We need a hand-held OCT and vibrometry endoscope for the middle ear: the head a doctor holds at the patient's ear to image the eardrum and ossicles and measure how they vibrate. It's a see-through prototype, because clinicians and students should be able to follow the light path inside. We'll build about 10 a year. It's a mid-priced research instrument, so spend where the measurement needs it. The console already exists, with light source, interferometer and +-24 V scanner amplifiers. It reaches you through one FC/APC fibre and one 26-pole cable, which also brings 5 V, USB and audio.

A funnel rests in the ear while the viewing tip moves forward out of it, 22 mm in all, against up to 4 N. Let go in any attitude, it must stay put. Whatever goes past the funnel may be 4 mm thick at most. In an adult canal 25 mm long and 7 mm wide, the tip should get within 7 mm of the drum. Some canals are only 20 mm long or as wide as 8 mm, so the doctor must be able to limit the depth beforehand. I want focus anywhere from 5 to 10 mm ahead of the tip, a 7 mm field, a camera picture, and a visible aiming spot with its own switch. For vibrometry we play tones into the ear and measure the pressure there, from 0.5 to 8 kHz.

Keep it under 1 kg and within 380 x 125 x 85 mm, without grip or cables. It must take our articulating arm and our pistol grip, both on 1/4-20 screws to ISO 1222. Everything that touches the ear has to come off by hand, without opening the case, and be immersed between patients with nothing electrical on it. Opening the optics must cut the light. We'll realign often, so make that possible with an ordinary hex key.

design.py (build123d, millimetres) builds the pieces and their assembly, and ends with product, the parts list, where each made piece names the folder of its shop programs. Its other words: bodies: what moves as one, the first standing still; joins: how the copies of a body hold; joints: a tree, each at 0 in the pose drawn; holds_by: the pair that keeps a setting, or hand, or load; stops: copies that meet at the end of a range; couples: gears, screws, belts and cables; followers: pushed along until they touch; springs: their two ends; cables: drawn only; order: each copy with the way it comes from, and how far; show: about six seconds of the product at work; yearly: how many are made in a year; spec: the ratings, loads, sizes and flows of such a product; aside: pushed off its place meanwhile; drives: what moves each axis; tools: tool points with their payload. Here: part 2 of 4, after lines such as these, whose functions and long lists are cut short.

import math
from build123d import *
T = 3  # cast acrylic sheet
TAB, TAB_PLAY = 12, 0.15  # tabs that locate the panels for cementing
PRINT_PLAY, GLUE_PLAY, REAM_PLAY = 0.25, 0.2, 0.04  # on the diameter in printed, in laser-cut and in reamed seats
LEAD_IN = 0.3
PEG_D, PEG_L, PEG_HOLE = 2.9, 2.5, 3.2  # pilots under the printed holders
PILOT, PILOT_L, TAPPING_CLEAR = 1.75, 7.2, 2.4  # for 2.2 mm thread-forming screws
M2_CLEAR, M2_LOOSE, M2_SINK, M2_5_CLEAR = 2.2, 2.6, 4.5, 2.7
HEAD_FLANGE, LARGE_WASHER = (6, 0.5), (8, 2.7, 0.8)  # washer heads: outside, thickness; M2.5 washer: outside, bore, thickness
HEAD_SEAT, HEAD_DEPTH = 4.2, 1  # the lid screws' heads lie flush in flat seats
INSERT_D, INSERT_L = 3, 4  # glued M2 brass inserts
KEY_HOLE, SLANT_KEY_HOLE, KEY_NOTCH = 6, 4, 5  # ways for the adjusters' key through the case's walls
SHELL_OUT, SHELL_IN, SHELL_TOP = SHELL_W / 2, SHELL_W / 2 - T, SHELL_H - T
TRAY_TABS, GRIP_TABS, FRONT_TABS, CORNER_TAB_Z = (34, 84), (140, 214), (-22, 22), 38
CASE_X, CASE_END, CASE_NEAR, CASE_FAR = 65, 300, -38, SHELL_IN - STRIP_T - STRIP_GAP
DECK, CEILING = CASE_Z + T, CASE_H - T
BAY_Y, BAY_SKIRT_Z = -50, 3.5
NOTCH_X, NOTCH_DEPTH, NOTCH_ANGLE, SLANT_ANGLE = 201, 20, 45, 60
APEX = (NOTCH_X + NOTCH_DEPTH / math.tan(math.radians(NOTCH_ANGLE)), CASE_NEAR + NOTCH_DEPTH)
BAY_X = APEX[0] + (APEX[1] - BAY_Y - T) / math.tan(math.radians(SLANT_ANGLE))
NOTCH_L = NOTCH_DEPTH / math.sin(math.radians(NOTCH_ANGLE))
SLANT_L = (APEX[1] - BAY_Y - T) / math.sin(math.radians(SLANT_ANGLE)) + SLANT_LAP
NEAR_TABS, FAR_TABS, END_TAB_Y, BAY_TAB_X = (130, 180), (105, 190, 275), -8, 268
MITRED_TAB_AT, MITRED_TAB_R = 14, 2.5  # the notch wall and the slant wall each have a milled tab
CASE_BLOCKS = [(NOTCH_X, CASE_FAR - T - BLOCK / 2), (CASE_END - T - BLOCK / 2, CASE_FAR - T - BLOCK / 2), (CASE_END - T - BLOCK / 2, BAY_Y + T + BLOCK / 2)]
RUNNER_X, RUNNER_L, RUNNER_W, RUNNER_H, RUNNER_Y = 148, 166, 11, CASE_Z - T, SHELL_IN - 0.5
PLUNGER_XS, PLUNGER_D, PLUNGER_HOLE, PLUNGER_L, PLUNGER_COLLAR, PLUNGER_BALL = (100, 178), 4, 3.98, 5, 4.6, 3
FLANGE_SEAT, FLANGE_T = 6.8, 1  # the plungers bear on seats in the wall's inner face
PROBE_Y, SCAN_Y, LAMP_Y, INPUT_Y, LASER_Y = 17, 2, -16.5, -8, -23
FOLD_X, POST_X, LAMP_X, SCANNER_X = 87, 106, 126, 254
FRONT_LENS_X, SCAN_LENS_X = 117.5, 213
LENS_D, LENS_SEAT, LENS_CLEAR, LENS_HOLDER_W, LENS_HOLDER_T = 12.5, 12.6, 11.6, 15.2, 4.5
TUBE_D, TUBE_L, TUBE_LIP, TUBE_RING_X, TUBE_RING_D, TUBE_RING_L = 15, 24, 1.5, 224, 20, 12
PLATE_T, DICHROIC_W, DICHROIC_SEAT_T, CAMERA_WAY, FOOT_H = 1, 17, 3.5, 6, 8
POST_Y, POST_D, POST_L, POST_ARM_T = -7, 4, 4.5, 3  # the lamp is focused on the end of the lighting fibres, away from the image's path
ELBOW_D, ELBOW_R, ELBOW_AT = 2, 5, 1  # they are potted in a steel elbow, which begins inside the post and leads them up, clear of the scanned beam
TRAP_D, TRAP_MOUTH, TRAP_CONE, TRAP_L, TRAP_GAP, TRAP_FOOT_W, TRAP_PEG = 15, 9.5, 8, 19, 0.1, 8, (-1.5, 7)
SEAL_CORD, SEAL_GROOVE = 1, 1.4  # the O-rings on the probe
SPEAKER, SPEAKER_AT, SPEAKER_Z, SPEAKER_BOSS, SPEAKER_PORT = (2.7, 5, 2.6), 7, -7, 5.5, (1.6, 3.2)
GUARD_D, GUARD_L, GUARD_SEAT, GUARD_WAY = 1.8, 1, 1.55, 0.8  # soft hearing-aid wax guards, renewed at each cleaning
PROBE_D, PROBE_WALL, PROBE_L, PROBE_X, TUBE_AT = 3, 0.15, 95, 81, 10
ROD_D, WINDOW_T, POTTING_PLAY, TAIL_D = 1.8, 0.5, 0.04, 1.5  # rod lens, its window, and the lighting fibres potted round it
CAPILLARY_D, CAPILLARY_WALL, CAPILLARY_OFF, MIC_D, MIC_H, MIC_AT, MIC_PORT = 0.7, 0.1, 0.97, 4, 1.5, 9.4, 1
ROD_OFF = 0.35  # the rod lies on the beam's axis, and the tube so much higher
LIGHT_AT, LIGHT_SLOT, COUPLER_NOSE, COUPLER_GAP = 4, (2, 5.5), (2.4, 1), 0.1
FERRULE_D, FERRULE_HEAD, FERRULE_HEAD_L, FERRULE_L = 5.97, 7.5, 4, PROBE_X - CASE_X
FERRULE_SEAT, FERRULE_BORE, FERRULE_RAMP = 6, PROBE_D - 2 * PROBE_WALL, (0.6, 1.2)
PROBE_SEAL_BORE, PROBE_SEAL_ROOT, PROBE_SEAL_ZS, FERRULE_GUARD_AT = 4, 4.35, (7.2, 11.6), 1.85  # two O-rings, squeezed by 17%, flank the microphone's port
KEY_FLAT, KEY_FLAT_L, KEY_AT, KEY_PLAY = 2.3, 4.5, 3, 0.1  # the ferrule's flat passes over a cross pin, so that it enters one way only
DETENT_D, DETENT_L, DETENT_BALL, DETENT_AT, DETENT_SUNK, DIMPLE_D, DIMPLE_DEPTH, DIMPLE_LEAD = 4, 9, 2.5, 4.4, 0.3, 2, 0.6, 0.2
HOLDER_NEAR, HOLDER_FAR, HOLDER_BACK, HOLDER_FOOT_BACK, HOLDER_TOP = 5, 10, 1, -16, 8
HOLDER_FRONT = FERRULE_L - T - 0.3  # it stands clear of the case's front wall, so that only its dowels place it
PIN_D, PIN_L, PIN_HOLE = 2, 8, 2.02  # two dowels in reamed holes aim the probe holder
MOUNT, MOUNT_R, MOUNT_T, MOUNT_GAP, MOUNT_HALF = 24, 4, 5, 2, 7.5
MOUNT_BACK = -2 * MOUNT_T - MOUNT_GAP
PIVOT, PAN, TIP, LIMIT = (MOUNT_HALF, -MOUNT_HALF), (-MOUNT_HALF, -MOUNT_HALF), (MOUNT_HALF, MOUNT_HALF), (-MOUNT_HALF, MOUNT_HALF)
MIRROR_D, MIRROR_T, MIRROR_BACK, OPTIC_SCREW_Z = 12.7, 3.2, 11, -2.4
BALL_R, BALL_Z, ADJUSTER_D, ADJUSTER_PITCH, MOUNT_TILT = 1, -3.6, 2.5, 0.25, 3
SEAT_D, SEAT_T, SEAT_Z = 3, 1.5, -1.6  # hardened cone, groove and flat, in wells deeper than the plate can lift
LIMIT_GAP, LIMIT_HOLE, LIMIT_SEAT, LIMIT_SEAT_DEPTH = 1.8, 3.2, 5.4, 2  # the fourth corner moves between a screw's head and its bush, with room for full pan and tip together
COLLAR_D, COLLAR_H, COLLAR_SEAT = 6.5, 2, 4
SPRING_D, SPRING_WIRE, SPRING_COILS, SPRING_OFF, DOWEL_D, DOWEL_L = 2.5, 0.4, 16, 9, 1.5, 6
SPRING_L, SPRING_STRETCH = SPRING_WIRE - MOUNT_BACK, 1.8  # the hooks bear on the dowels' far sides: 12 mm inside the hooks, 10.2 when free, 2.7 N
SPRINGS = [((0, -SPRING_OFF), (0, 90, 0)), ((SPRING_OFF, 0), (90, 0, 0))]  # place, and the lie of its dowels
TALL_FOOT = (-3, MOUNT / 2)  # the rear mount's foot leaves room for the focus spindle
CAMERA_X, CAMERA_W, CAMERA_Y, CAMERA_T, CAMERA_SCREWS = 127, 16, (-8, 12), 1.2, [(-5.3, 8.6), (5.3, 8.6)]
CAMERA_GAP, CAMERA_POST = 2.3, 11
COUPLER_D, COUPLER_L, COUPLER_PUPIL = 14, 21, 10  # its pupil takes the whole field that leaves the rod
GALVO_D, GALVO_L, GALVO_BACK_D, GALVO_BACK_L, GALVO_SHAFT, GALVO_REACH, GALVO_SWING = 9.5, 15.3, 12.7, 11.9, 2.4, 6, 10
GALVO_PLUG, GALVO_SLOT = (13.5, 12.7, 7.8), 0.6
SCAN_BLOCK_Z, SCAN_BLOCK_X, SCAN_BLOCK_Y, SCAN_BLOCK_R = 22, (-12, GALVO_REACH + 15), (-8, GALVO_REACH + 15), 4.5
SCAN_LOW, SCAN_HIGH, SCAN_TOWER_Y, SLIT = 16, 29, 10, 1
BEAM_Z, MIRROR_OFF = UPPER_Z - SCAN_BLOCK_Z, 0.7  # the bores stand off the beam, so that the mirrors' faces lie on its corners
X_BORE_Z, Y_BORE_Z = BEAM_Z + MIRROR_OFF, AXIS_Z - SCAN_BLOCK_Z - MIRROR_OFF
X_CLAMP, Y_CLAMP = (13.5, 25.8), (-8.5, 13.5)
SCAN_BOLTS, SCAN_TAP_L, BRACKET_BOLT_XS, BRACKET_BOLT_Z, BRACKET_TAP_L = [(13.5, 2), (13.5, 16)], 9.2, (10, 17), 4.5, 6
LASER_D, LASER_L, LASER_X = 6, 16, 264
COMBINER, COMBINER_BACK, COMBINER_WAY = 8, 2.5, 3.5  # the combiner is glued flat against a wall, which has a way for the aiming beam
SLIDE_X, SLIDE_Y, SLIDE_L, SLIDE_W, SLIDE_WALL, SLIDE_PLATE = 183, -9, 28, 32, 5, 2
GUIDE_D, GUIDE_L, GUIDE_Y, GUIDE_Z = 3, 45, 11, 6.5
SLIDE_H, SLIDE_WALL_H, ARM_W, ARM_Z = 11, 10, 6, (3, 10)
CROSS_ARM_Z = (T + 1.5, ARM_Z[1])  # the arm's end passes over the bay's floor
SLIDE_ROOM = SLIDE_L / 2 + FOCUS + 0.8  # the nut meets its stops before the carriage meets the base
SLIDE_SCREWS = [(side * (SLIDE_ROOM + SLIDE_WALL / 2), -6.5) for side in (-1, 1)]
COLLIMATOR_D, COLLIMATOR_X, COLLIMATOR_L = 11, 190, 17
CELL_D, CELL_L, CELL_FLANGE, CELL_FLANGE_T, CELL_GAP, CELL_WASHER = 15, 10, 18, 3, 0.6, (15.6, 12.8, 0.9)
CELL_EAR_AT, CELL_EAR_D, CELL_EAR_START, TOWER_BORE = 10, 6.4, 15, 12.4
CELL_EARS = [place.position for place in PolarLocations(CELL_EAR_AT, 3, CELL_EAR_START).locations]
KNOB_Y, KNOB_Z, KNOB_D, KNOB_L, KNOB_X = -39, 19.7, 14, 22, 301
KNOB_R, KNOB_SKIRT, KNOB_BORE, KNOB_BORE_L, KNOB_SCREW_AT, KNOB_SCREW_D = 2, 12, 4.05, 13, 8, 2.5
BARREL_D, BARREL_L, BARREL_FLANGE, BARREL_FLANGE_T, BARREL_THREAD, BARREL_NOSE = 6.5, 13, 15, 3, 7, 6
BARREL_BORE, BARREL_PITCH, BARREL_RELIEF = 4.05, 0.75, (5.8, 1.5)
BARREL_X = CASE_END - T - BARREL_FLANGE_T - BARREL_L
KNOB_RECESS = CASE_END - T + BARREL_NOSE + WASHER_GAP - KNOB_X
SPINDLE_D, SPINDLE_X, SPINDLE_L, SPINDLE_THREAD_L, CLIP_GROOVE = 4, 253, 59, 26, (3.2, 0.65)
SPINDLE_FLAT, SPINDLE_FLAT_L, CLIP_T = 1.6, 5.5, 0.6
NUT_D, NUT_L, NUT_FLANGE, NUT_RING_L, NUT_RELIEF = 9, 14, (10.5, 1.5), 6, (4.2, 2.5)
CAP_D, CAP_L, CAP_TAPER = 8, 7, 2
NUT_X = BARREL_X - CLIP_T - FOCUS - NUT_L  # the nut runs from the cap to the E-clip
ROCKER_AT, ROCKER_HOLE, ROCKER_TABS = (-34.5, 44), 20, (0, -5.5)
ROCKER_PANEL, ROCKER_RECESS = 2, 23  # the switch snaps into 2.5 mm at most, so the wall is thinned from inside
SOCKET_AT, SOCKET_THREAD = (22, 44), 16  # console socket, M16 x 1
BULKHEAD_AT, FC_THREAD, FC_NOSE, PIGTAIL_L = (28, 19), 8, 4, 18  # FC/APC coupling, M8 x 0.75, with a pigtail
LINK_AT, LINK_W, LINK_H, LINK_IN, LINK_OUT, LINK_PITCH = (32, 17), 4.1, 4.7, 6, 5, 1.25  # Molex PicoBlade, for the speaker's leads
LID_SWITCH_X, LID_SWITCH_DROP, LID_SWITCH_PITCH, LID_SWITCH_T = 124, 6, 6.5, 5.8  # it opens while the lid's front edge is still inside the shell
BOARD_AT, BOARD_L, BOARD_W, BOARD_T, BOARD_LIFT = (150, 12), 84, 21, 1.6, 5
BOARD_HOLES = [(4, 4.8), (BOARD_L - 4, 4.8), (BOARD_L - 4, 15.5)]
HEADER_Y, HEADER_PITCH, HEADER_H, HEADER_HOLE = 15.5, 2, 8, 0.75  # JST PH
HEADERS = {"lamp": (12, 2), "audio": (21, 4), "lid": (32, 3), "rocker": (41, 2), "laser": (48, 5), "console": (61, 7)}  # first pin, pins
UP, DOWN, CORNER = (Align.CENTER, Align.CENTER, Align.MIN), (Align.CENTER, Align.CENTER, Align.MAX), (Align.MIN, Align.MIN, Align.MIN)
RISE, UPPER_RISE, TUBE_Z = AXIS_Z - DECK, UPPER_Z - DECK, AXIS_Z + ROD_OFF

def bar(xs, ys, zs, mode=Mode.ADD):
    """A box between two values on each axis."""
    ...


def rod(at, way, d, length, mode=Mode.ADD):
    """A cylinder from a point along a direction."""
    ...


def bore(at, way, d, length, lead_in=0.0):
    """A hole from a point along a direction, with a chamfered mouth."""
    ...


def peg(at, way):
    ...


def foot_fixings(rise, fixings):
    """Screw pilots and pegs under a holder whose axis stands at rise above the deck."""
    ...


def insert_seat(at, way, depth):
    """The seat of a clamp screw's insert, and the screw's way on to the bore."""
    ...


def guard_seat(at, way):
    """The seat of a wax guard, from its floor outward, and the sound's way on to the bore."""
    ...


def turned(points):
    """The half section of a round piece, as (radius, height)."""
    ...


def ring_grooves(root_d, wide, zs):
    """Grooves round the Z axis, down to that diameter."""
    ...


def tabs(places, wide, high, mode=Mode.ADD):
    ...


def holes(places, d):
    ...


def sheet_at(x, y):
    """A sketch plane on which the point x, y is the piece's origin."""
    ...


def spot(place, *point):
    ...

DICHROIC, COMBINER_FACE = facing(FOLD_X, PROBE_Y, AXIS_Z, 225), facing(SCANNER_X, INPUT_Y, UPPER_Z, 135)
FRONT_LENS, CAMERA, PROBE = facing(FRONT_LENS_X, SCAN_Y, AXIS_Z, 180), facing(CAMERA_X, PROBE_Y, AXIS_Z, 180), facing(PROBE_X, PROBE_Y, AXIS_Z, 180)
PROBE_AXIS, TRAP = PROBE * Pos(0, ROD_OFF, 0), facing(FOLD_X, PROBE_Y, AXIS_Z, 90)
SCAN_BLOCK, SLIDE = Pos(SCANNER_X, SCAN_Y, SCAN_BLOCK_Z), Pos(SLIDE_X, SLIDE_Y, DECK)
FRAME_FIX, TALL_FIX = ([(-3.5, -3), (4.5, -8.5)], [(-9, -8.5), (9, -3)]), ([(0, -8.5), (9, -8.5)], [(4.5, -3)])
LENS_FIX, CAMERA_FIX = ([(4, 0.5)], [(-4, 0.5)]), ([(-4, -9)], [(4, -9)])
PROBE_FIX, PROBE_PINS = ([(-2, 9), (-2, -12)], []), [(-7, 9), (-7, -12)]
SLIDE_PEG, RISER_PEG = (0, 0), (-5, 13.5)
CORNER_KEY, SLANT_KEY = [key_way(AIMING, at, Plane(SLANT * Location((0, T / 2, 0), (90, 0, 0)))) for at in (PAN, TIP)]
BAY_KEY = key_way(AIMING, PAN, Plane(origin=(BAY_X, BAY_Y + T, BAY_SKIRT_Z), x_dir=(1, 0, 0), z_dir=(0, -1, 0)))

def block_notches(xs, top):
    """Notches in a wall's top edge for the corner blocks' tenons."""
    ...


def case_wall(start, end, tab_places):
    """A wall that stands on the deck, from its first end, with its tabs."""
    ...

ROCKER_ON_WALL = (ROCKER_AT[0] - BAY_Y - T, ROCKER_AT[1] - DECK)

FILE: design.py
def make_case_rear_wall():
    with BuildPart() as wall:
        with BuildSketch():
            add(case_wall(BAY_Y + T, CASE_FAR - T, [END_TAB_Y]))
            tabs([(-T / 2, CORNER_TAB_Z - DECK)], T, TAB)
        extrude(amount=T)
        for (y, z), d in ((ROCKER_AT, ROCKER_HOLE), (SOCKET_AT, SOCKET_THREAD + 0.2), (BULKHEAD_AT, FC_THREAD + 0.2), ((KNOB_Y, KNOB_Z), BARREL_THREAD + 0.15)):
            with Locations((y - BAY_Y - T, z - DECK)):
                Hole(d / 2)
        bore((*ROCKER_ON_WALL, 0), (0, 0, 1), ROCKER_RECESS, T - ROCKER_PANEL)
    return wall.part


def mitred_wall(length, start, end):
    """A wall along X with its outer face on Y = 0; the inner face is longer or shorter by the two mitres. Its tab stands in a slot of the deck."""
    with BuildPart() as wall:
        with BuildSketch():
            Polygon((0, 0), (length, 0), (length + T * math.tan(math.radians(end)), T), (T * math.tan(math.radians(start)), T), align=None)
        extrude(amount=CEILING - DECK)
        bar((MITRED_TAB_AT - TAB / 2, MITRED_TAB_AT + TAB / 2), (0, T), (-T, 0))
        with BuildSketch(Plane.XZ):
            with Locations(*[(MITRED_TAB_AT + side * TAB / 2, -T) for side in (-1, 1)]):
                SlotOverall(2 * T, 2 * MITRED_TAB_R, rotation=90)
        extrude(amount=-T, mode=Mode.SUBTRACT)
    return wall.part


NOTCH_MITRES, SLANT_MITRES = (NOTCH_ANGLE, 90 - NOTCH_ANGLE - SLANT_ANGLE), (0, 90 - SLANT_ANGLE)


def make_notch_wall():
    return mitred_wall(NOTCH_L, *NOTCH_MITRES)


def make_slant_wall():
    with BuildPart() as wall:
        add(mitred_wall(SLANT_L, *SLANT_MITRES))
        for (x, z), d in ((SLANT_KEY, SLANT_KEY_HOLE), (CORNER_KEY, KEY_NOTCH)):
            bore((x, 0, z), (0, 1, 0), d, T)
    return wall.part


def make_bay_wall():
    """Its skirt passes outside the shell's ledge."""
    with BuildPart() as wall:
        with BuildSketch(sheet_at(BAY_X, BAY_SKIRT_Z)):
            Polygon((BAY_X, BAY_SKIRT_Z), (CASE_END, BAY_SKIRT_Z), (CASE_END, CEILING), (BAY_X, CEILING), align=None)
            block_notches([x for x, y in CASE_BLOCKS if y < 0], CEILING)
            tabs([(CASE_END, CORNER_TAB_Z)], 2 * T, TAB + TAB_PLAY, Mode.SUBTRACT)
            tabs([(BAY_TAB_X, DECK + T / 2)], TAB + TAB_PLAY, T + TAB_PLAY, Mode.SUBTRACT)
            with Locations((BAY_X, BAY_SKIRT_Z + BAY_KEY[1])):
                SlotCenterToCenter(2 * BAY_KEY[0], KEY_NOTCH, mode=Mode.SUBTRACT)
        extrude(amount=T)
    return wall.part


def make_bay_floor():
    wide, slant = CASE_NEAR - BAY_Y, math.radians(SLANT_ANGLE)
    start, end = T / math.sin(slant), CASE_END - T - BAY_X
    with BuildPart() as floor:
        with BuildSketch():
            Polygon((start, 0), (end, 0), (end, wide), (start - wide / math.tan(slant), wide), align=None)
            tabs([(BAY_TAB_X - BAY_X, -T / 2)], TAB, T)
        extrude(amount=T)
    return floor.part


def make_case_lid():
    with BuildPart() as lid:
        with BuildSketch(sheet_at(CASE_X, 0)):
            Polygon((CASE_X, CASE_NEAR), (NOTCH_X, CASE_NEAR), APEX, (BAY_X, BAY_Y + T), (BAY_X, BAY_Y), (CASE_END, BAY_Y), (CASE_END, CASE_FAR), (CASE_X, CASE_FAR), align=None)
        extrude(amount=T)
        with Locations(*[(x - CASE_X, y, T) for x, y in CASE_BLOCKS]):
            CounterBoreHole(TAPPING_CLEAR / 2, HEAD_SEAT / 2, HEAD_DEPTH)
    return lid.part


def make_cable_clip():
    """Origin on the wall, at the bottom of its trough; +Y up, +Z off the wall."""
    with BuildPart() as clip:
        with BuildSketch(Plane.YZ):
            Polygon((-1.2, 0), (6.5, 0), (6.5, 1), (0, 1), (0, 4.4), (5, 4.4), (5.5, 2), (6.5, 2), (6.5, 5.4), (-1.2, 5.4), align=None)
        extrude(amount=2.5, both=True)
    return clip.part


# ================================================================ kinematic mounts
def spring_seats(face_z):
    """The springs' holes, and the grooves for their dowels in one face."""
    for (x, y), lie in SPRINGS:
        bore((x, y, 0), (0, 0, -1), SPRING_D + 0.5, -MOUNT_BACK)
        with Locations(Location((x, y, face_z), lie)):
            Box(*((2 * DOWEL_D, DOWEL_D + PRINT_PLAY) if lie[1] else (DOWEL_D + PRINT_PLAY, 2 * DOWEL_D)), DOWEL_L + 0.4, mode=Mode.SUBTRACT)


def mount_frame(rise, foot, fixings):
    with BuildPart() as frame:
        with BuildSketch(Plane.XY.offset(MOUNT_BACK)):
            RectangleRounded(MOUNT, MOUNT, MOUNT_R)
            Polygon((foot[0], -rise), (foot[1], -rise), (foot[1], 0), (foot[0], 0), align=None)
            holes([(0, 0)], MIRROR_D)
        extrude(amount=MOUNT_T)
        bar(foot, (-rise, FOOT_H - rise), (MOUNT_BACK, 0))
        for x, y in (PIVOT, PAN, TIP, LIMIT):
            bore((x, y, MOUNT_BACK), (0, 0, 1), COLLAR_SEAT + PRINT_PLAY, MOUNT_T, LEAD_IN)
        spring_seats(MOUNT_BACK)
        foot_fixings(rise, fixings)
    return frame.part


def make_mount_frame():
    return mount_frame(RISE, (-MOUNT / 2, MOUNT / 2), FRAME_FIX)


def make_tall_mount_frame():
    return mount_frame(UPPER_RISE, TALL_FOOT, TALL_FIX)


def make_mount_plate():
    with BuildPart() as plate:
        with BuildSketch():
            RectangleRounded(MOUNT, MOUNT, MOUNT_R)
            holes([(0, 0)], MIRROR_BACK)
        extrude(amount=-MOUNT_T)
        bore((0, 0, 0), (0, 0, -1), MIRROR_D + PRINT_PLAY, MIRROR_T, LEAD_IN)
        for at in (PIVOT, PAN, TIP):
            bore((*at, -MOUNT_T), (0, 0, 1), SEAT_D + PRINT_PLAY, MOUNT_T + SEAT_Z, LEAD_IN)
        with Locations(LIMIT):
            CounterBoreHole(LIMIT_HOLE / 2, LIMIT_SEAT / 2, LIMIT_SEAT_DEPTH)
        spring_seats(0)
        insert_seat((0, MOUNT / 2, OPTIC_SCREW_Z), (0, -1, 0), MOUNT / 2 - MIRROR_BACK / 2 + 0.3)
    return plate.part


def mount_bush(length):
    """Origin under its collar."""
    r, seat, collar = ADJUSTER_D / 2, COLLAR_SEAT / 2, COLLAR_D / 2
    with BuildPart() as bush:
        revolve(turned([(r, -COLLAR_H), (collar, -COLLAR_H), (collar, 0), (seat, 0), (seat, length - 0.5), (seat - 0.2, length), (r, length)]))
    return bush.part


def make_adjuster_bush():
    return mount_bush(MOUNT_T)  # tapped M2.5 x 0.25


def make_limit_bush():
    return mount_bush(MOUNT_T + MOUNT_GAP - LIMIT_GAP)  # tapped M2.5


def make_mount_spring():
    """Origin in the wire at the end of one hook."""
    eye = (SPRING_D - SPRING_WIRE) / 2
    with BuildPart() as spring:
        rod((0, 0, eye + DOWEL_D / 2), (0, 0, 1), SPRING_D, SPRING_L - 2 * eye - DOWEL_D)
        Hole(SPRING_D / 2 - SPRING_WIRE)
        with Locations((0, 0, eye), (0, 0, SPRING_L - eye)):
            Torus(eye, SPRING_WIRE / 2, rotation=(90, 0, 0))
    return spring.part


# ================================================================ fixed optics
def upright(wide, rise, back, front):
    """A round-topped slab that stands on the deck."""
    rod((0, 0, back), (0, 0, 1), wide, front - back)
    bar((-wide / 2, wide / 2), (-rise, 0), (back, front))


def make_lens_holder():
    """Holds the front lens, and on an arm the end of the lighting fibres."""
    half, post, ring = LENS_HOLDER_W / 2, (SCAN_Y - POST_Y, 0, FRONT_LENS_X - POST_X), POST_D + 3
    with BuildPart() as holder:
        upright(LENS_HOLDER_W, RISE, -TUBE_LIP, LENS_HOLDER_T)
        bar((-half, half), (-RISE, FOOT_H - RISE), (-4, 0))
        bar((0, post[0]), (-ring / 2, ring / 2), (-TUBE_LIP, LENS_HOLDER_T))
        bar((post[0], post[0] + POST_ARM_T), (-ring / 2, ring / 2), (-TUBE_LIP, post[2]))
        rod(post, (1, 0, 0), ring, POST_ARM_T)
        bore(post, (1, 0, 0), POST_D + PRINT_PLAY, POST_ARM_T, LEAD_IN)
        bore((0, 0, LENS_HOLDER_T), (0, 0, -1), LENS_D + PRINT_PLAY, LENS_HOLDER_T, LEAD_IN)
        Hole(LENS_CLEAR / 2)
        foot_fixings(RISE, LENS_FIX)
    return holder.part


def make_lens_tube():
    """Origin at the lens's shoulder."""
    r, seat, end = TUBE_D / 2, LENS_SEAT / 2, TUBE_L - TUBE_LIP
    with BuildPart() as tube:
        revolve(turned([(LENS_CLEAR / 2, -TUBE_LIP), (r, -TUBE_LIP), (r, end - LEAD_IN), (r - LEAD_IN, end), (seat + LEAD_IN, end), (seat, end - LEAD_IN), (seat, 0), (LENS_CLEAR / 2, 0)]))
    return tube.part


def clamp_top(d):
    """How far above the axis of a bore the insert of its clamp screw ends."""
    return d / 2 + INSERT_L + 1


def make_camera_bracket():
    """Origin on the sensor; a post behind the camera's board, and a hood over it."""
    face, half, top = -CAMERA_T - CAMERA_GAP, CAMERA_W / 2, CAMERA_Y[1] + 0.5
    with BuildPart() as bracket:
        bar((-half, half), (-RISE, top + 2), (face - CAMERA_POST, face))
        chamfer(bracket.edges().filter_by(Axis.X).group_by(Axis.Y)[-1].sort_by(Axis.Z)[0], 3)
        bar((-half, half), (top, top + 2), (face, 2))
        bar((-5, 5), (FOOT_H - RISE, 2), (face - CAMERA_POST, face), Mode.SUBTRACT)  # way for the camera's lead
        for x, y in CAMERA_SCREWS:
            rod((x, y, face), (0, 0, 1), 5, CAMERA_GAP)
            bore((x, y, -CAMERA_T), (0, 0, -1), PILOT, PILOT_L - 1)
        foot_fixings(RISE, CAMERA_FIX)
    return bracket.part


def make_beam_trap():
    """Origin on the dichroic's face, +Z along the light that passes it. The mitred mouth lies on the back of the dichroic's seat; the camera looks in from the side."""
    seat, floor = Plane(TRAP.inverse() * DICHROIC).offset(-DICHROIC_SEAT_T - TRAP_GAP), FOOT_H - RISE
    middle = -DICHROIC_SEAT_T / math.sqrt(2)
    with BuildPart() as trap:
        rod((middle, 0, TRAP_L), (0, 0, -1), TRAP_D, 2 * TRAP_L)
        chamfer(trap.edges().group_by(Axis.Z)[-1], 3)
        bar((middle - TRAP_FOOT_W / 2, middle + TRAP_FOOT_W / 2), (floor, 0), (-TRAP_L, HOLDER_FAR))
        split(bisect_by=seat, keep=Keep.BOTTOM)
        bore((middle, 0, TRAP_MOUTH), (0, 0, -1), LENS_CLEAR, TRAP_L)
        with Locations((middle, 0, TRAP_MOUTH)):
            Cone(LENS_CLEAR / 2, 0.3, TRAP_CONE, align=UP, mode=Mode.SUBTRACT)
        bore((0, 0, 0), (-1, 0, 0), COUPLER_PUPIL, TRAP_D)
        peg((TRAP_PEG[0], floor, TRAP_PEG[1]), (0, -1, 0))
    return trap.part


# ================================================================ probe: origin on the tube's axis, level with the rod's rear face, +Z toward the ear
def make_probe_tube():
    with BuildPart() as tube:
        rod((0, 0, TUBE_AT), (0, 0, 1), PROBE_D, PROBE_L - TUBE_AT)
        bore((0, 0, 0), (0, 0, 1), PROBE_D - 2 * PROBE_WALL, PROBE_L)
    return tube.part


def make_sound_tube():
    """Origin on its own axis."""
    with BuildPart() as tube:
        rod((0, 0, TUBE_AT), (0, 0, 1), CAPILLARY_D, PROBE_L - TUBE_AT)
        bore((0, 0, 0), (0, 0, 1), CAPILLARY_D - 2 * CAPILLARY_WALL, PROBE_L)
    return tube.part


def ferrule_section():
    r, head, end, (ramp, ramp_l) = FERRULE_D / 2, FERRULE_HEAD / 2, FERRULE_L + FERRULE_HEAD_L, FERRULE_RAMP
    return turned([(0, 0), (r - ramp, 0), (r, ramp_l), (r, FERRULE_L), (head, FERRULE_L), (head, end - LEAD_IN), (head - LEAD_IN, end), (0, end)])


def make_probe_ferrule():
    """The probe's plug: light enters and sound leaves on top, the flat lies below and the dimple on the far side."""
    end, (slot_w, slot_l) = FERRULE_L + FERRULE_HEAD_L, LIGHT_SLOT
    with BuildPart() as ferrule:
        revolve(ferrule_section())
        ring_grooves(PROBE_SEAL_ROOT, SEAL_GROOVE, PROBE_SEAL_ZS)
        Hole(FERRULE_BORE / 2)
        bore((0, 0, end), (0, 0, -1), PROBE_D + REAM_PLAY, end - TUBE_AT, LEAD_IN)
        bar((-slot_w / 2, slot_w / 2), (0, FERRULE_D), (0, slot_l), Mode.SUBTRACT)
        bar((-FERRULE_D, FERRULE_D), (-KEY_FLAT, -FERRULE_D), (0, KEY_FLAT_L), Mode.SUBTRACT)
        guard_seat((0, FERRULE_GUARD_AT, MIC_AT), (0, 1, 0))
        with Locations(Plane(origin=(-FERRULE_D / 2, 0, DETENT_AT + DIMPLE_LEAD), z_dir=(1, 0, 0))):
            Cone(DIMPLE_D / 2, 0, DIMPLE_DEPTH, align=UP, mode=Mode.SUBTRACT)
    return ferrule.part


KEY_PIN_Y = ROD_OFF - KEY_FLAT - KEY_PLAY - PIN_D / 2
COUPLER_SEAT = FERRULE_SEAT / 2 + COUPLER_GAP + COUPLER_NOSE[1]


def make_probe_holder():
    """Origin on the rod's rear face. The probe's socket, the dichroic's seat and the beam trap stand on one dowelled foot."""
    deep, top, seat = HOLDER_FRONT, ROD_OFF + HOLDER_TOP, PROBE.inverse() * DICHROIC
    with BuildPart() as holder:
        bar((-HOLDER_FAR, HOLDER_NEAR), (-RISE, top), (HOLDER_BACK, deep))
        chamfer(holder.edges().filter_by(Axis.Z).group_by(Axis.Y)[-1], 2)
        bar((-HOLDER_FAR, HOLDER_NEAR), (-RISE, FOOT_H - RISE), (HOLDER_FOOT_BACK, HOLDER_BACK))
        with BuildSketch(Plane(seat)):
            Circle(DICHROIC_W / 2)
            Rectangle(DICHROIC_W, RISE, align=(Align.CENTER, Align.MAX))
            holes([(0, 0)], LENS_CLEAR)
        extrude(amount=-DICHROIC_SEAT_T)
        bore(seat.position, -Plane(seat).z_dir, LENS_D + PRINT_PLAY, PLATE_T, LEAD_IN)
        bore((0, 0, 0), (0, 0, -1), CAMERA_WAY, -HOLDER_FOOT_BACK)
        bore((0, ROD_OFF, deep), (0, 0, -1), FERRULE_SEAT, deep, LEAD_IN)
        bore((0, top, LIGHT_AT), (0, -1, 0), POST_D + PRINT_PLAY, HOLDER_TOP - COUPLER_SEAT, LEAD_IN)
        bore((0, top, LIGHT_AT), (0, -1, 0), COUPLER_NOSE[0] + PRINT_PLAY, HOLDER_TOP)
        bore((0, top, MIC_AT), (0, -1, 0), MIC_D + PRINT_PLAY, MIC_H, LEAD_IN)
        bore((0, top, MIC_AT), (0, -1, 0), MIC_PORT, HOLDER_TOP)
        bore((-HOLDER_FAR, ROD_OFF, DETENT_AT), (1, 0, 0), DETENT_D + PRINT_PLAY, HOLDER_FAR - FERRULE_SEAT / 2 - DETENT_SUNK, LEAD_IN)
        bore((-HOLDER_FAR, ROD_OFF, DETENT_AT), (1, 0, 0), DETENT_BALL + PRINT_PLAY, HOLDER_FAR)
        bore((HOLDER_NEAR, KEY_PIN_Y, KEY_AT), (-1, 0, 0), PIN_D + PRINT_PLAY, HOLDER_NEAR + PIN_L / 2, LEAD_IN)
        bore(spot(PROBE.inverse() * TRAP, TRAP_PEG[0], FOOT_H - RISE, TRAP_PEG[1]), (0, -1, 0), PEG_HOLE, T)
        foot_fixings(RISE, PROBE_FIX)
        for x, z in PROBE_PINS:
            bore((x, -RISE, z), (0, 1, 0), PIN_HOLE, PIN_L - T + 1, LEAD_IN)
    return holder.part


# ================================================================ scanner block
def scan_block_plan():
    (x0, x1), (y0, y1) = SCAN_BLOCK_X, SCAN_BLOCK_Y
    with BuildSketch() as plan:
        Polygon((GALVO_REACH, y0), (x1, y0), (x1, y1), (x0, y1), (x0, GALVO_REACH), (GALVO_REACH, GALVO_REACH), align=None)
        fillet([v for v in plan.vertices() if (v.X, v.Y) == (GALVO_REACH, GALVO_REACH)], SCAN_BLOCK_R)
    return plan.sketch

def make_scanner_block():
    (x0, x1), (y0, y1) = SCAN_BLOCK_X, SCAN_BLOCK_Y
    with BuildPart() as block:
        extrude(scan_block_plan(), amount=SCAN_LOW)
        bar((GALVO_REACH, x1), (y0, SCAN_TOWER_Y), (SCAN_LOW, SCAN_HIGH))
        bore((x1, 0, X_BORE_Z), (-1, 0, 0), GALVO_D, x1, LEAD_IN)
        bore((0, y1, Y_BORE_Z), (0, -1, 0), GALVO_D, y1, LEAD_IN)
        bar((0, x1), (-SLIT / 2, SLIT / 2), (X_BORE_Z, SCAN_HIGH), Mode.SUBTRACT)
        bar((x0, 0), (0, y1), (Y_BORE_Z - SLIT / 2, Y_BORE_Z + SLIT / 2), Mode.SUBTRACT)
        bore((X_CLAMP[0], y0, X_CLAMP[1]), (0, 1, 0), M2_5_CLEAR, -y0)
        bore((X_CLAMP[0], 0, X_CLAMP[1]), (0, 1, 0), 2.5, SCAN_TOWER_Y)  # M2.5
        bore((*Y_CLAMP, SCAN_LOW), (0, 0, -1), M2_5_CLEAR, SCAN_LOW - Y_BORE_Z)
        bore((*Y_CLAMP, 0), (0, 0, 1), 2.5, Y_BORE_Z)  # M2.5
        for x, y in SCAN_BOLTS:
            bore((x, y, 0), (0, 0, 1), 2.5, SCAN_TAP_L)
        for x in BRACKET_BOLT_XS:
            bore((x, y0, BRACKET_BOLT_Z), (0, 1, 0), 2.5, BRACKET_TAP_L)
    return block.part


def make_scanner_riser():
    """Origin as the block's, which stands on it."""
    high = SCAN_BLOCK_Z - DECK
    with BuildPart() as riser:
        extrude(scan_block_plan(), amount=-high)
        bar((SCAN_BLOCK_X[0], SCAN_BLOCK_X[1]), (SCAN_BLOCK_Y[0], SCAN_BLOCK_Y[0] + 1), (-high, 0), Mode.SUBTRACT)
        bar((SCAN_BLOCK_X[0], 2), (0, SCAN_BLOCK_Y[1]), (-1, 0), Mode.SUBTRACT)  # leaves the clamp's jaw free
        with Locations(*SCAN_BOLTS):
            Hole(M2_5_CLEAR / 2 + 0.1)
        peg((*RISER_PEG, -high), (0, 0, -1))
    return riser.part


def make_laser_bracket():
    """Origin as the block's. A ring for the aiming laser, and a shelf with the combiner's seat."""
    face, x1, laser_y, beam_y = SCAN_BLOCK_Y[0], SCAN_BLOCK_X[1], LASER_Y - SCAN_Y, INPUT_Y - SCAN_Y
    shelf, seat = BEAM_Z - COMBINER / 2, Plane(SCAN_BLOCK.inverse() * COMBINER_FACE)
    with BuildPart() as bracket:
        bar((GALVO_REACH, x1), (face - T, face), (0, shelf))
        bar((-4.5, GALVO_REACH + 1), (beam_y - 6, face), (shelf - 4, shelf))
        bar((-4.5, GALVO_REACH - 0.5), (face, beam_y + 4.5), (shelf - 4, shelf))
        bar((x1 - 7, x1), (laser_y, face), (shelf - 4, shelf))
        rod((x1 - 7, laser_y, BEAM_Z), (1, 0, 0), LASER_D + 5, 7)
        bore((x1, laser_y, BEAM_Z), (-1, 0, 0), LASER_D + PRINT_PLAY, 7, LEAD_IN)
        with BuildSketch(seat.offset(-PLATE_T)):
            Rectangle(COMBINER, COMBINER)
        extrude(amount=-COMBINER_BACK)
        bore((0, beam_y, BEAM_Z), (0, -1, 0), COMBINER_WAY, COMBINER)
        for x in BRACKET_BOLT_XS:
            bore((x, face, BRACKET_BOLT_Z), (0, -1, 0), M2_5_CLEAR, T)
    return bracket.part


# ================================================================ focus slide: origin on the deck, under the middle of the travel
def cell_outline():
    """The collimator cell's flange with its three ears, and the head of the tower."""
    with BuildSketch() as outline:
        Circle(CELL_FLANGE / 2)
        with Locations(*CELL_EARS):
            Circle(CELL_EAR_D / 2)
    return outline.sketch


def make_focus_base():
    """Its rear wall rises to a tower for the collimator."""
    inner, outer, notch, beam = SLIDE_ROOM, SLIDE_ROOM + SLIDE_WALL, ARM_W / 2 + 0.5, (INPUT_Y - SLIDE_Y, UPPER_RISE)
    with BuildPart() as base:
        Box(2 * outer, SLIDE_W, SLIDE_WALL_H, align=UP)
        bar((-inner, inner), (-SLIDE_W, SLIDE_W), (SLIDE_PLATE, SLIDE_WALL_H), Mode.SUBTRACT)
        bar((inner, outer), (-notch, notch), (SLIDE_PLATE, SLIDE_WALL_H), Mode.SUBTRACT)
        with BuildSketch(Plane.YZ.offset(inner)):
            Polygon((-SLIDE_W / 2, SLIDE_WALL_H), (-notch, SLIDE_WALL_H), (-notch, UPPER_RISE + 7), (-8, UPPER_RISE + 7), align=None)
            with Locations(beam):
                add(cell_outline())
            holes([beam], TOWER_BORE)
        extrude(amount=SLIDE_WALL)
        for ear in CELL_EARS:
            insert_seat((outer, beam[0] + ear.X, beam[1] + ear.Y), (-1, 0, 0), SLIDE_WALL)
        for x, y in SLIDE_SCREWS:
            bore((x, y, 0), (0, 0, 1), PILOT, PILOT_L)
        for side in (-1, 1):
            bore((-outer, side * GUIDE_Y, GUIDE_Z), (1, 0, 0), GUIDE_D + PRINT_PLAY, 2 * outer, LEAD_IN)  # the rods are glued with the carriage on them
        peg((*SLIDE_PEG, 0), (0, 0, -1))
    return base.part


def make_collimator_cell():
    """Origin on the flange's face, toward the tower."""
    washer_d, _, washer_h = CELL_WASHER
    with BuildPart() as cell:
        extrude(cell_outline(), amount=-CELL_FLANGE_T)
        Cylinder(CELL_D / 2, CELL_L, align=DOWN)
        bore((0, 0, -CELL_L), (0, 0, 1), COLLIMATOR_D + REAM_PLAY, CELL_L, LEAD_IN)
        bore((0, 0, 0), (0, 0, -1), washer_d + PRINT_PLAY, washer_h - CELL_GAP)
        with Locations(*[Location((ear.X, ear.Y, -CELL_FLANGE_T), (180, 0, 0)) for ear in CELL_EARS]):
            CounterSinkHole(TAPPING_CLEAR / 2, M2_SINK / 2, counter_sink_angle=90)
    return cell.part


def make_focus_carriage():
    """Its arm carries the scan lens's tube in a ring, and reaches on to the nut on the focus spindle."""
    ring, axis = TUBE_RING_X - SLIDE_X, (SCAN_Y - SLIDE_Y, RISE)
    nut = (NUT_X + NUT_L - NUT_FLANGE[1] - SLIDE_X, KNOB_Y - SLIDE_Y, KNOB_Z - DECK)
    with BuildPart() as carriage:
        bar((-SLIDE_L / 2, SLIDE_L / 2), (-SLIDE_W / 2 + 1, SLIDE_W / 2 - 1), (SLIDE_PLATE + 0.5, SLIDE_H))
        bar((-SLIDE_L / 2 + 6, SLIDE_L / 2 - 6), (-GUIDE_Y + 4, GUIDE_Y - 4), (0, SLIDE_H), Mode.SUBTRACT)
        bar((SLIDE_L / 2, nut[0]), (-ARM_W / 2, ARM_W / 2), ARM_Z)
        with BuildSketch(Plane.YZ.offset(ring)):
            Polygon((0, ARM_Z[0]), (axis[0] - 3, ARM_Z[0]), (axis[0] + 6, RISE - 7), (axis[0] - 6, RISE), (0, ARM_Z[1]), align=None)
            with Locations(axis):
                Circle(TUBE_RING_D / 2)
        extrude(amount=TUBE_RING_L / 2, both=True)
        rod((ring, *axis), (0, 0, 1), 7, clamp_top(TUBE_D))
        bar((nut[0] - NUT_RING_L, nut[0]), (nut[1], 0), CROSS_ARM_Z)
        rod(nut, (-1, 0, 0), NUT_D + 4, NUT_RING_L)
        bore(nut, (-1, 0, 0), NUT_D + PRINT_PLAY, NUT_RING_L, LEAD_IN)
        bore((ring - TUBE_RING_L / 2, *axis), (1, 0, 0), TUBE_D + PRINT_PLAY, TUBE_RING_L, LEAD_IN)
        insert_seat((ring, axis[0], RISE + clamp_top(TUBE_D)), (0, 0, -1), clamp_top(TUBE_D))
        for side in (-1, 1):
            bore((-SLIDE_L / 2, side * GUIDE_Y, GUIDE_Z), (1, 0, 0), GUIDE_D + 0.08, SLIDE_L, LEAD_IN)
    return carriage.part


def make_focus_barrel():
    """Origin at its inner end; the nose is threaded M7 x 0.75 for a panel nut."""
    r, sleeve, flange, nose, (relief_d, relief_w) = BARREL_BORE / 2, BARREL_D / 2, BARREL_FLANGE / 2, BARREL_THREAD / 2, BARREL_RELIEF
    seat, end = BARREL_L + BARREL_FLANGE_T, BARREL_L + BARREL_FLANGE_T + BARREL_NOSE
    with BuildPart() as barrel:
        revolve(turned([(r, 0), (sleeve, 0), (sleeve, BARREL_L), (flange, BARREL_L), (flange, seat), (relief_d / 2, seat), (relief_d / 2, seat + relief_w), (nose, seat + relief_w),
                        (nose, end - 0.5), (nose - 0.5, end), (r, end)]))
    return barrel.part


def make_focus_spindle():
    """Origin at its tip, from which it is threaded M4 x 0.5."""
    r, (groove_d, groove_w), at = SPINDLE_D / 2, CLIP_GROOVE, BARREL_X - SPINDLE_X
    with BuildPart() as spindle:
        revolve(turned([(0, 0), (r - 0.4, 0), (r, 0.4), (r, at - groove_w), (groove_d / 2, at - groove_w), (groove_d / 2, at), (r, at), (r, SPINDLE_L - LEAD_IN), (r - LEAD_IN, SPINDLE_L), (0, SPINDLE_L)]))
        bar((SPINDLE_FLAT, SPINDLE_D), (-SPINDLE_D, SPINDLE_D), (SPINDLE_L - SPINDLE_FLAT_L, SPINDLE_L), Mode.SUBTRACT)
    return spindle.part


def make_focus_nut():
    r, outer, (flange_d, flange_t) = SPINDLE_D / 2, NUT_D / 2, NUT_FLANGE
    with BuildPart() as nut:
        revolve(turned([(r, 0), (outer - LEAD_IN, 0), (outer, LEAD_IN), (outer, NUT_L - flange_t), (flange_d / 2, NUT_L - flange_t), (flange_d / 2, NUT_L), (r, NUT_L)]))
        bore((0, 0, NUT_L), (0, 0, -1), *NUT_RELIEF)  # passes over the end of the spindle's thread
    return nut.part


def make_spindle_cap():
    r, outer = SPINDLE_D / 2, CAP_D / 2
    with BuildPart() as cap:
        revolve(turned([(r, 0), (outer - CAP_TAPER / 2, 0), (outer, CAP_TAPER), (outer, CAP_L), (r, CAP_L)]))
    return cap.part


def make_focus_knob():
    """Origin at its skirt, which hides the panel nut."""
    with BuildPart() as knob:
        Cylinder(KNOB_D / 2, KNOB_L, align=UP)
        fillet(knob.edges().group_by(Axis.Z)[-1], KNOB_R)
        bore((0, 0, 0), (0, 0, 1), KNOB_SKIRT, KNOB_RECESS)
        bore((0, 0, 0), (0, 0, 1), KNOB_BORE, KNOB_BORE_L)
        bore((0, 0, KNOB_SCREW_AT), (1, 0, 0), KNOB_SCREW_D, KNOB_D)  # M2.5
    return knob.part


def header_pins(name):
    first, pins = HEADERS[name]
    return [(first + k * HEADER_PITCH, HEADER_Y) for k in range(pins)]


def make_head_board():
    with BuildPart() as board:
        with BuildSketch():
            Rectangle(BOARD_L, BOARD_W, align=(Align.MIN, Align.MIN))
            holes(BOARD_HOLES, M2_5_CLEAR)
            holes([pin for name in HEADERS for pin in header_pins(name)], HEADER_HOLE)
        extrude(amount=BOARD_T)
    return board.part


# ================================================================ bought parts, to their catalogue sizes
def hex_socket(z, across, depth):
    with BuildSketch(Plane.XY.offset(z)) as key:
        RegularPolygon(across / 2, 6, major_radius=False)
    return extrude(key.sketch, amount=-depth, mode=Mode.SUBTRACT)


def make_cap_screw(d, length):
    head, key = {1.6: (3, 1.5), 2: (3.8, 1.5), 2.5: (4.5, 2)}[d]
    with BuildPart() as screw:
        revolve(turned([(0, -length), (0.38 * d, -length), (d / 2, 0.12 * d - length), (d / 2, 0), (head / 2, 0), (head / 2, 0.9 * d), (head / 2 - 0.08 * d, d), (0, d)]))
        hex_socket(d, key, 0.55 * d)
    return screw.part


def make_washer_head_screw(length):
    flange, rim = HEAD_FLANGE[0] / 2, HEAD_FLANGE[1]
    with BuildPart() as screw:
        revolve(turned([(0, -length), (0.8, -length), (1, 0.2 - length), (1, 0), (flange, 0), (flange, rim), (2, rim + 0.2), (1.7, 1.6), (1.1, 2), (0, 2)]))
        hex_socket(2, 1.3, 1)
    return screw.part


def make_button_screw(length):
    with BuildPart() as screw:
        revolve(turned([(0, -length), (0.95, -length), (1.25, 0.3 - length), (1.25, 0), (2.35, 0), (2.35, 0.2), (2.15, 0.56), (1.6, 1.05), (0.95, 1.4), (0, 1.4)]))
        hex_socket(1.4, 1.5, 0.9)
    return screw.part


def make_countersunk_screw(length):
    with BuildPart() as screw:
        revolve(turned([(0, -length), (0.8, -length), (1, 0.2 - length), (1, -1.24), (2.24, 0), (0, 0)]))
        hex_socket(0, 1.3, 0.85)
    return screw.part


def make_low_head_screw(length):
    with BuildPart() as screw:
        revolve(turned([(0, -length), (0.8, -length), (1, 0.2 - length), (1, 0), (1.9, 0), (1.9, HEAD_DEPTH), (0, HEAD_DEPTH)]))
        hex_socket(HEAD_DEPTH, 1.3, 0.8)
    return screw.part


def make_tapping_screw(length, washer=False):
    top = 2.1 if washer else 1.83
    with BuildPart() as screw:
        revolve(turned([(0, -length), (0.2, -length), (1.1, 1.76 - length), (1.1, 0), (2.1, 0), (2.1, top - 0.77), (1.4, top), (0, top)]))
        if washer:
            Cylinder(HEAD_FLANGE[0] / 2, HEAD_FLANGE[1], align=UP)
        with Locations((0, 0, top)):
            for turn in (0, 90):
                Box(2.1, 0.45, 1, rotation=(0, 0, turn), align=DOWN, mode=Mode.SUBTRACT)
    return screw.part


def make_set_screw(d, length, key):
    with BuildPart() as screw:
        revolve(turned([(0, -length), (0.38 * d, -length), (d / 2, 0.12 * d - length), (d / 2, 0), (0, 0)]))
        hex_socket(0, key, 1.9)
    return screw.part


def make_adjuster():
    """Origin in the middle of its ball."""
    with BuildPart() as screw:
        Sphere(BALL_R)
        revolve(turned([(0, -11.2), (1.05, -11.2), (ADJUSTER_D / 2, -11), (ADJUSTER_D / 2, -1.2), (0.75, -0.6), (0, -0.6)]))
        hex_socket(-9.7, 1.3, 1.5)
    return screw.part


def make_seat(kind):
    """Origin on its back, which lies on the well's floor; the ball comes from -Z."""
    apex = BALL_Z - SEAT_Z + BALL_R * math.sqrt(2)
    with BuildPart() as seat:
        Cylinder(SEAT_D / 2, SEAT_Z - BALL_Z - BALL_R if kind == "flat" else SEAT_T, align=DOWN)
        if kind == "cone":
            with Locations((0, 0, apex)):
                Cone(2 * BALL_R, 0, 2 * BALL_R, align=DOWN, mode=Mode.SUBTRACT)
        if kind == "groove":
            with Locations(Location((0, 0, BALL_Z - SEAT_Z), (45, 0, 0))):
                Box(2 * SEAT_D, 2 * BALL_R, 2 * BALL_R, mode=Mode.SUBTRACT)
    return seat.part


def make_thumb_screw(d, length, head_d, head_h, flutes):
    with BuildPart() as screw:
        revolve(turned([(0, -length), (0.4 * d, -length), (d / 2, LEAD_IN - length), (d / 2, 0), (head_d / 2, 0), (head_d / 2, head_h), (0, head_h)]))
        with PolarLocations(head_d / 2 + 0.2, flutes):
            Cylinder(0.5, head_h, align=UP, mode=Mode.SUBTRACT)
    return screw.part


def make_detent_body():
    """Origin on its nose; the ball stands out toward +Z."""
    with BuildPart() as body:
        Cylinder(DETENT_D / 2, DETENT_L, align=DOWN)
        chamfer(body.edges().filter_by(GeomType.CIRCLE), LEAD_IN)
        bore((0, 0, 0), (0, 0, -1), DETENT_BALL - 0.05, 0.15)  # rolled in, keeps the ball
        bore((0, 0, -0.15), (0, 0, -1), DETENT_BALL + 0.1, 5.4)  # room for the spring
    return body.part


def make_detent_ball():
    with BuildPart() as ball:
        Sphere(DETENT_BALL / 2)
    return ball.part


def make_plunger():
    """Origin on its collar's face."""
    with BuildPart() as plunger:
        Cylinder(PLUNGER_COLLAR / 2, FLANGE_T, align=UP)
        Cylinder(PLUNGER_D / 2, PLUNGER_L, align=UP)
        with Locations((0, 0, PLUNGER_BALL / 2 - SHELL_IN + RUNNER_Y)):
            Sphere(PLUNGER_BALL / 2)
    return plunger.part


def make_sleeve(outside, inside, length, align=UP):
    """Washers, spacers and inserts."""
    with BuildPart() as sleeve:
        Cylinder(outside / 2, length, align=align)
        Hole(inside / 2)
    return sleeve.part


def make_dowel(d, length):
    with BuildPart() as dowel:
        Cylinder(d / 2, length, align=UP)
        chamfer(dowel.edges().filter_by(GeomType.CIRCLE), d / 10)
    return dowel.part


def make_panel_nut(d, across, high):
    with BuildPart() as nut:
        with BuildSketch():
            RegularPolygon(across / 2, 6, major_radius=False)
            Circle(d / 2, mode=Mode.SUBTRACT)
        extrude(amount=high)
    return nut.part


def make_o_ring(inside, cord):
    with BuildPart() as ring:
        Torus((inside + cord) / 2, cord / 2)
    return ring.part


def make_wax_guard():
    """Origin on the seat's floor."""
    with BuildPart() as guard:
        Cylinder(GUARD_D / 2, GUARD_L, align=UP)
        bore((0, 0, 0.2), (0, 0, 1), GUARD_D - 0.8, GUARD_L)
        with GridLocations(0.36, 0.36, 2, 2):
            Hole(0.14)
    return guard.part


def make_e_clip():
    with BuildPart() as clip:
        with BuildSketch():
            Circle(3.5)
            Circle(CLIP_GROOVE[0] / 2, mode=Mode.SUBTRACT)
            Polygon((0, -1.35), (4, -1.35), (4, 1.35), (0, 1.35), align=None, mode=Mode.SUBTRACT)
        extrude(amount=CLIP_T)
    return clip.part


def make_disc(d, thick):
    """Mirrors and beam splitters: the coated face lies on Z = 0."""
    with BuildPart() as disc:
        Cylinder(d / 2, thick, align=DOWN)
    return disc.part


def make_combiner():
    """The coated face lies on Z = 0."""
    with BuildPart() as plate:
        Box(COMBINER, COMBINER, PLATE_T, align=DOWN)
    return plate.part


def make_achromat(crown, flint, thick):
    """The flint's rear edge lies on Z = 0; the crown faces the parallel light."""
    r = LENS_D / 2
    sag = lambda radius: radius - math.sqrt(radius ** 2 - r ** 2)
    back = -sag(flint)
    with BuildPart() as lens:
        with BuildSketch(Plane.XZ):
            with BuildLine():
                RadiusArc((0, back), (r, 0), -flint)
                Line((r, 0), (r, back + thick - sag(crown)))
                RadiusArc((r, back + thick - sag(crown)), (0, back + thick), -crown)
                Line((0, back + thick), (0, back))
            make_face()
        revolve()
    return lens.part


def make_lamp():
    with BuildPart() as lamp:
        revolve(turned([(0, -MIRROR_T), (MIRROR_D / 2, -MIRROR_T), (MIRROR_D / 2, 3.5), (MIRROR_D / 2 - 0.5, 4), (4, 4), (4, 3.4), (0, 4)]))
    return lamp.part


def make_rod_lens():
    with BuildPart() as lens:
        Cylinder(ROD_D / 2, PROBE_L - WINDOW_T, align=UP)
    return lens.part


def make_light_guide():
    """Loose lighting fibres, drawn into the tube round the rod and the capillary and up into the ferrule's slot, potted with epoxy and polished flush at both ends."""
    (slot_w, slot_l), channel = LIGHT_SLOT, (CAPILLARY_D + POTTING_PLAY) / 2
    with BuildPart() as fibres:
        bar(((POTTING_PLAY - slot_w) / 2, (slot_w - POTTING_PLAY) / 2), (0, FERRULE_D), (0, slot_l))
        revolve(ferrule_section(), mode=Mode.INTERSECT)
        Cylinder((FERRULE_BORE - POTTING_PLAY) / 2, PROBE_L, align=UP)
        bore((0, -ROD_OFF, 0), (0, 0, 1), ROD_D + POTTING_PLAY, PROBE_L)
        with BuildSketch(Plane.XY.offset(MIC_AT - GUARD_WAY / 2)):  # a pulled mandrel leaves the capillary's end open to the ferrule's port
            SlotCenterPoint((0, CAPILLARY_OFF + 1), (0, CAPILLARY_OFF), 2 * channel)
        extrude(amount=PROBE_L, mode=Mode.SUBTRACT)
    return fibres.part


def make_light_coupler():
    """Origin on its shoulder; the polished nose points to -Z."""
    with BuildPart() as coupler:
        Cylinder(POST_D / 2, POST_L, align=UP)
        chamfer(coupler.edges().filter_by(GeomType.CIRCLE), LEAD_IN)
        Cylinder(COUPLER_NOSE[0] / 2, COUPLER_NOSE[1], align=DOWN)
    return coupler.part


def make_light_post():
    """Origin on its back; the polished face points to +Z, and the elbow's mouth to +Y."""
    with BuildPart() as post:
        Cylinder(POST_D / 2, POST_L, align=UP)
        chamfer(post.edges().filter_by(GeomType.CIRCLE), LEAD_IN)
        with BuildSketch(Plane.XY.offset(ELBOW_AT)):
            Circle(ELBOW_D / 2)
        revolve(axis=Axis((0, ELBOW_R, ELBOW_AT), (1, 0, 0)), revolution_arc=90)
    return post.part


def make_microphone():
    with BuildPart() as capsule:
        Cylinder(MIC_D / 2, MIC_H, align=DOWN)
        bore((0, 0, 0), (0, 0, -1), 0.5, 0.5)
        for side in (-1, 1):
            rod((side * 0.85, 0, -MIC_H), (0, 0, -1), 0.9, 0.2)
    return capsule.part


def make_speaker():
    wide, long, high = SPEAKER
    with BuildPart() as speaker:
        Box(wide, high, long, align=DOWN)
        rod((0, 0, 0), (0, 0, 1), 1.4, 1.6)
        bore((0, 0, 0), (0, 0, 1), 1, 1.6)
    return speaker.part


def make_camera_board():
    with BuildPart() as board:
        bar((-CAMERA_W / 2, CAMERA_W / 2), CAMERA_Y, (-CAMERA_T, 0))
        with Locations(*CAMERA_SCREWS):
            Hole(TAPPING_CLEAR / 2)
        bar((-3.5, 3.5), (-5, -1), (-CAMERA_T - 4, -CAMERA_T))  # its socket and plug
    return board.part


def make_camera_lens():
    with BuildPart() as lens:
        Cylinder(COUPLER_D / 2 + 0.5, 7, align=UP)
        Cylinder(6, 10, align=UP)  # M12
        rod((0, 0, COUPLER_L), (0, 0, -1), COUPLER_D, COUPLER_L - 10)
        bore((0, 0, COUPLER_L), (0, 0, -1), COUPLER_PUPIL, 1, 0.8)
    return lens.part


def make_scanner_body():
    """Origin on the barrel's front face; the eight-pin plug stands out toward +Y."""
    wide, out, long = GALVO_PLUG
    back = -GALVO_L - GALVO_BACK_L
    with BuildPart() as body:
        revolve(turned([(GALVO_SHAFT / 2 + 0.02, 0), (GALVO_D / 2 - LEAD_IN, 0), (GALVO_D / 2 - 0.01, -LEAD_IN), (GALVO_D / 2 - 0.01, -GALVO_L), (GALVO_BACK_D / 2, -GALVO_L), (GALVO_BACK_D / 2, back),
                        (0, back), (0, -GALVO_L), (GALVO_SHAFT / 2 + 0.02, -GALVO_L)]))
        bar((-GALVO_BACK_D / 2 + 0.2, GALVO_BACK_D / 2 - 0.2), (0, out), (back + long - 0.8, back + long))
        bar((-wide / 2, wide / 2), (out - 4.7, out), (back, back + long))
    return body.part


def make_scanner_rotor():
    """The shaft, slotted for the mirror."""
    with BuildPart() as rotor:
        rod((0, 0, -GALVO_L), (0, 0, 1), GALVO_SHAFT, GALVO_L + 1.8)
        with Locations((0, 0, GALVO_SLOT)):
            Box(GALVO_D, PLATE_T + 0.05, GALVO_D, align=UP, mode=Mode.SUBTRACT)
    return rotor.part


def make_scan_mirror():
    """Origin as the rotor's."""
    with BuildPart() as mirror:
        with BuildSketch(Plane.XZ):
            Polygon((-1.1, GALVO_SLOT), (1.1, GALVO_SLOT), (3.5, 4), (3.5, 8), (2.5, 9), (-2.5, 9), (-3.5, 8), (-3.5, 4), align=None)
        extrude(amount=PLATE_T / 2, both=True)
    return mirror.part


def make_aiming_laser():
    with BuildPart() as laser:
        Cylinder(LASER_D / 2, LASER_L, align=UP)
        chamfer(laser.edges().filter_by(GeomType.CIRCLE), LEAD_IN)
        bore((0, 0, 0), (0, 0, 1), 2.5, 1.5)
    return laser.part


def make_collimator():
    """Origin at its shoulder; the FC thread points to -Z."""
    with BuildPart() as collimator:
        Cylinder(COLLIMATOR_D / 2, COLLIMATOR_L, align=UP)
        chamfer(collimator.edges().group_by(Axis.Z)[-1], LEAD_IN)
        Cylinder(FC_THREAD / 2, FC_NOSE, align=DOWN)
        bore((0, 0, COLLIMATOR_L), (0, 0, -1), 7, 2)
        bore((0, 0, -FC_NOSE), (0, 0, 1), 2.5, 4)
    return collimator.part


def make_fibre_plug():
    """FC/APC: coupling nut and 2.5 mm ferrule, and the steel tail beyond the boot."""
    with BuildPart() as plug:
        revolve(turned([(0, 0), (1.24, 0), (1.24, FC_NOSE), (FC_THREAD / 2, FC_NOSE), (FC_THREAD / 2, 0), (4.75, 0), (4.75, 8), (3.2, 9), (3.2, 11), (1.25, 11), (1.25, 35), (0, 35)]))
    return plug.part


def make_fibre_boot():
    with BuildPart() as boot:
        revolve(turned([(1.25, 11), (3, 11), (3, 16), (2.2, 25), (1.25, 25)]))
    return boot.part


def make_bulkhead():
    """FC/APC coupling whose inner ferrule ends in a boot and a pigtail; origin on the wall's inner face, +Z outward."""
    with BuildPart() as coupling:
        with BuildSketch():
            RegularPolygon(5.5, 6, major_radius=False)
        extrude(amount=-2)
        Cylinder(FC_THREAD / 2, T + 2 + FC_NOSE, align=UP)
        revolve(turned([(0, -PIGTAIL_L), (1, -PIGTAIL_L), (2, -8), (2, 0), (0, 0)]))
        bore((0, 0, T + 2 + FC_NOSE), (0, 0, -1), 2.5, FC_NOSE)
    return coupling.part


def make_audio_link():
    """Origin on the wall's outer face, +Z outward."""
    with BuildPart() as link:
        bar((-LINK_W / 2, LINK_W / 2), (-LINK_H / 2, LINK_H / 2), (-LINK_IN, 1))
        Box(LINK_W - 1, LINK_H - 1, LINK_OUT, align=UP)
    return link.part


def make_console_socket():
    """Origin on the wall's outer face, +Z outward."""
    with BuildPart() as socket:
        revolve(turned([(0, -8), (6, -8), (6, 2), (9, 2), (9.5, 1.5), (9.5, 0), (SOCKET_THREAD / 2, 0), (SOCKET_THREAD / 2, -12), (5.5, -12), (5.5, -16), (0, -16)]))
    return socket.part


def make_rocker_body():
    r = ROCKER_HOLE / 2 - 0.1
    with BuildPart() as body:
        Cylinder(11.5, 2, align=UP)
        fillet(body.edges().group_by(Axis.Z)[-1], 1)
        Cylinder(r, 14, align=DOWN)
        with BuildSketch(Plane.XZ):  # sprung wings behind the panel
            for side in (-1, 1):
                Polygon(*[(side * x, z) for x, z in ((r - 1, -ROCKER_PANEL), (r + 0.6, -ROCKER_PANEL), (r - 0.2, -13), (r - 1, -13))][::-side], align=None)
        extrude(amount=1.5, both=True)
        Sphere(8.5, mode=Mode.SUBTRACT)
        for y in ROCKER_TABS:
            bar((-2.4, 2.4), (y - 0.4, y + 0.4), (-22, -14))
    return body.part


def make_rocker():
    with BuildPart() as rocker:
        Sphere(8.3)
        for turn, z, align in ((10, -4, DOWN), (20, 1.8, (Align.CENTER, Align.MIN, Align.MIN)), (0, 1.8, (Align.CENTER, Align.MAX, Align.MIN))):
            with Locations(Location((0, 0, z), (turn, 0, 0))):
                Box(30, 30, 20, align=align, mode=Mode.SUBTRACT)
    return rocker.part


def make_lid_switch():
    """Origin between its holes."""
    with BuildPart() as switch:
        bar((-6.4, 6.4), (-1.5, 5), (0, LID_SWITCH_T))
        with Locations((-LID_SWITCH_PITCH / 2, 0), (LID_SWITCH_PITCH / 2, 0)):
            Hole(1.05)
        with BuildSketch(Plane.XY.offset(LID_SWITCH_T / 2)):
            Polygon((-6, 5), (-4.8, 5), (-4.8, 5.2), (5.4, LID_SWITCH_DROP - 0.3), (5.4, LID_SWITCH_DROP), (-6, 5.45), align=None)
        extrude(amount=1.6, both=True)
        for x in (-5.08, 0, 5.08):
            bar((x - 0.25, x + 0.25), (-5, -1.5), (2.3, 3.5))
    return switch.part


def make_header(pins):
    """Origin at the first pin."""
    last = (pins - 1) * HEADER_PITCH
    with BuildPart() as header:
        bar((-1.95, last + 1.95), (-2.8, 1.7), (0, 6))
        bar((-1.4, last + 1.4), (-2.2, 1.1), (6, HEADER_H))
        for k in range(pins):
            rod((k * HEADER_PITCH, 0, 0), (0, 0, -1), 0.6, BOARD_T + 1.4)
    return header.part
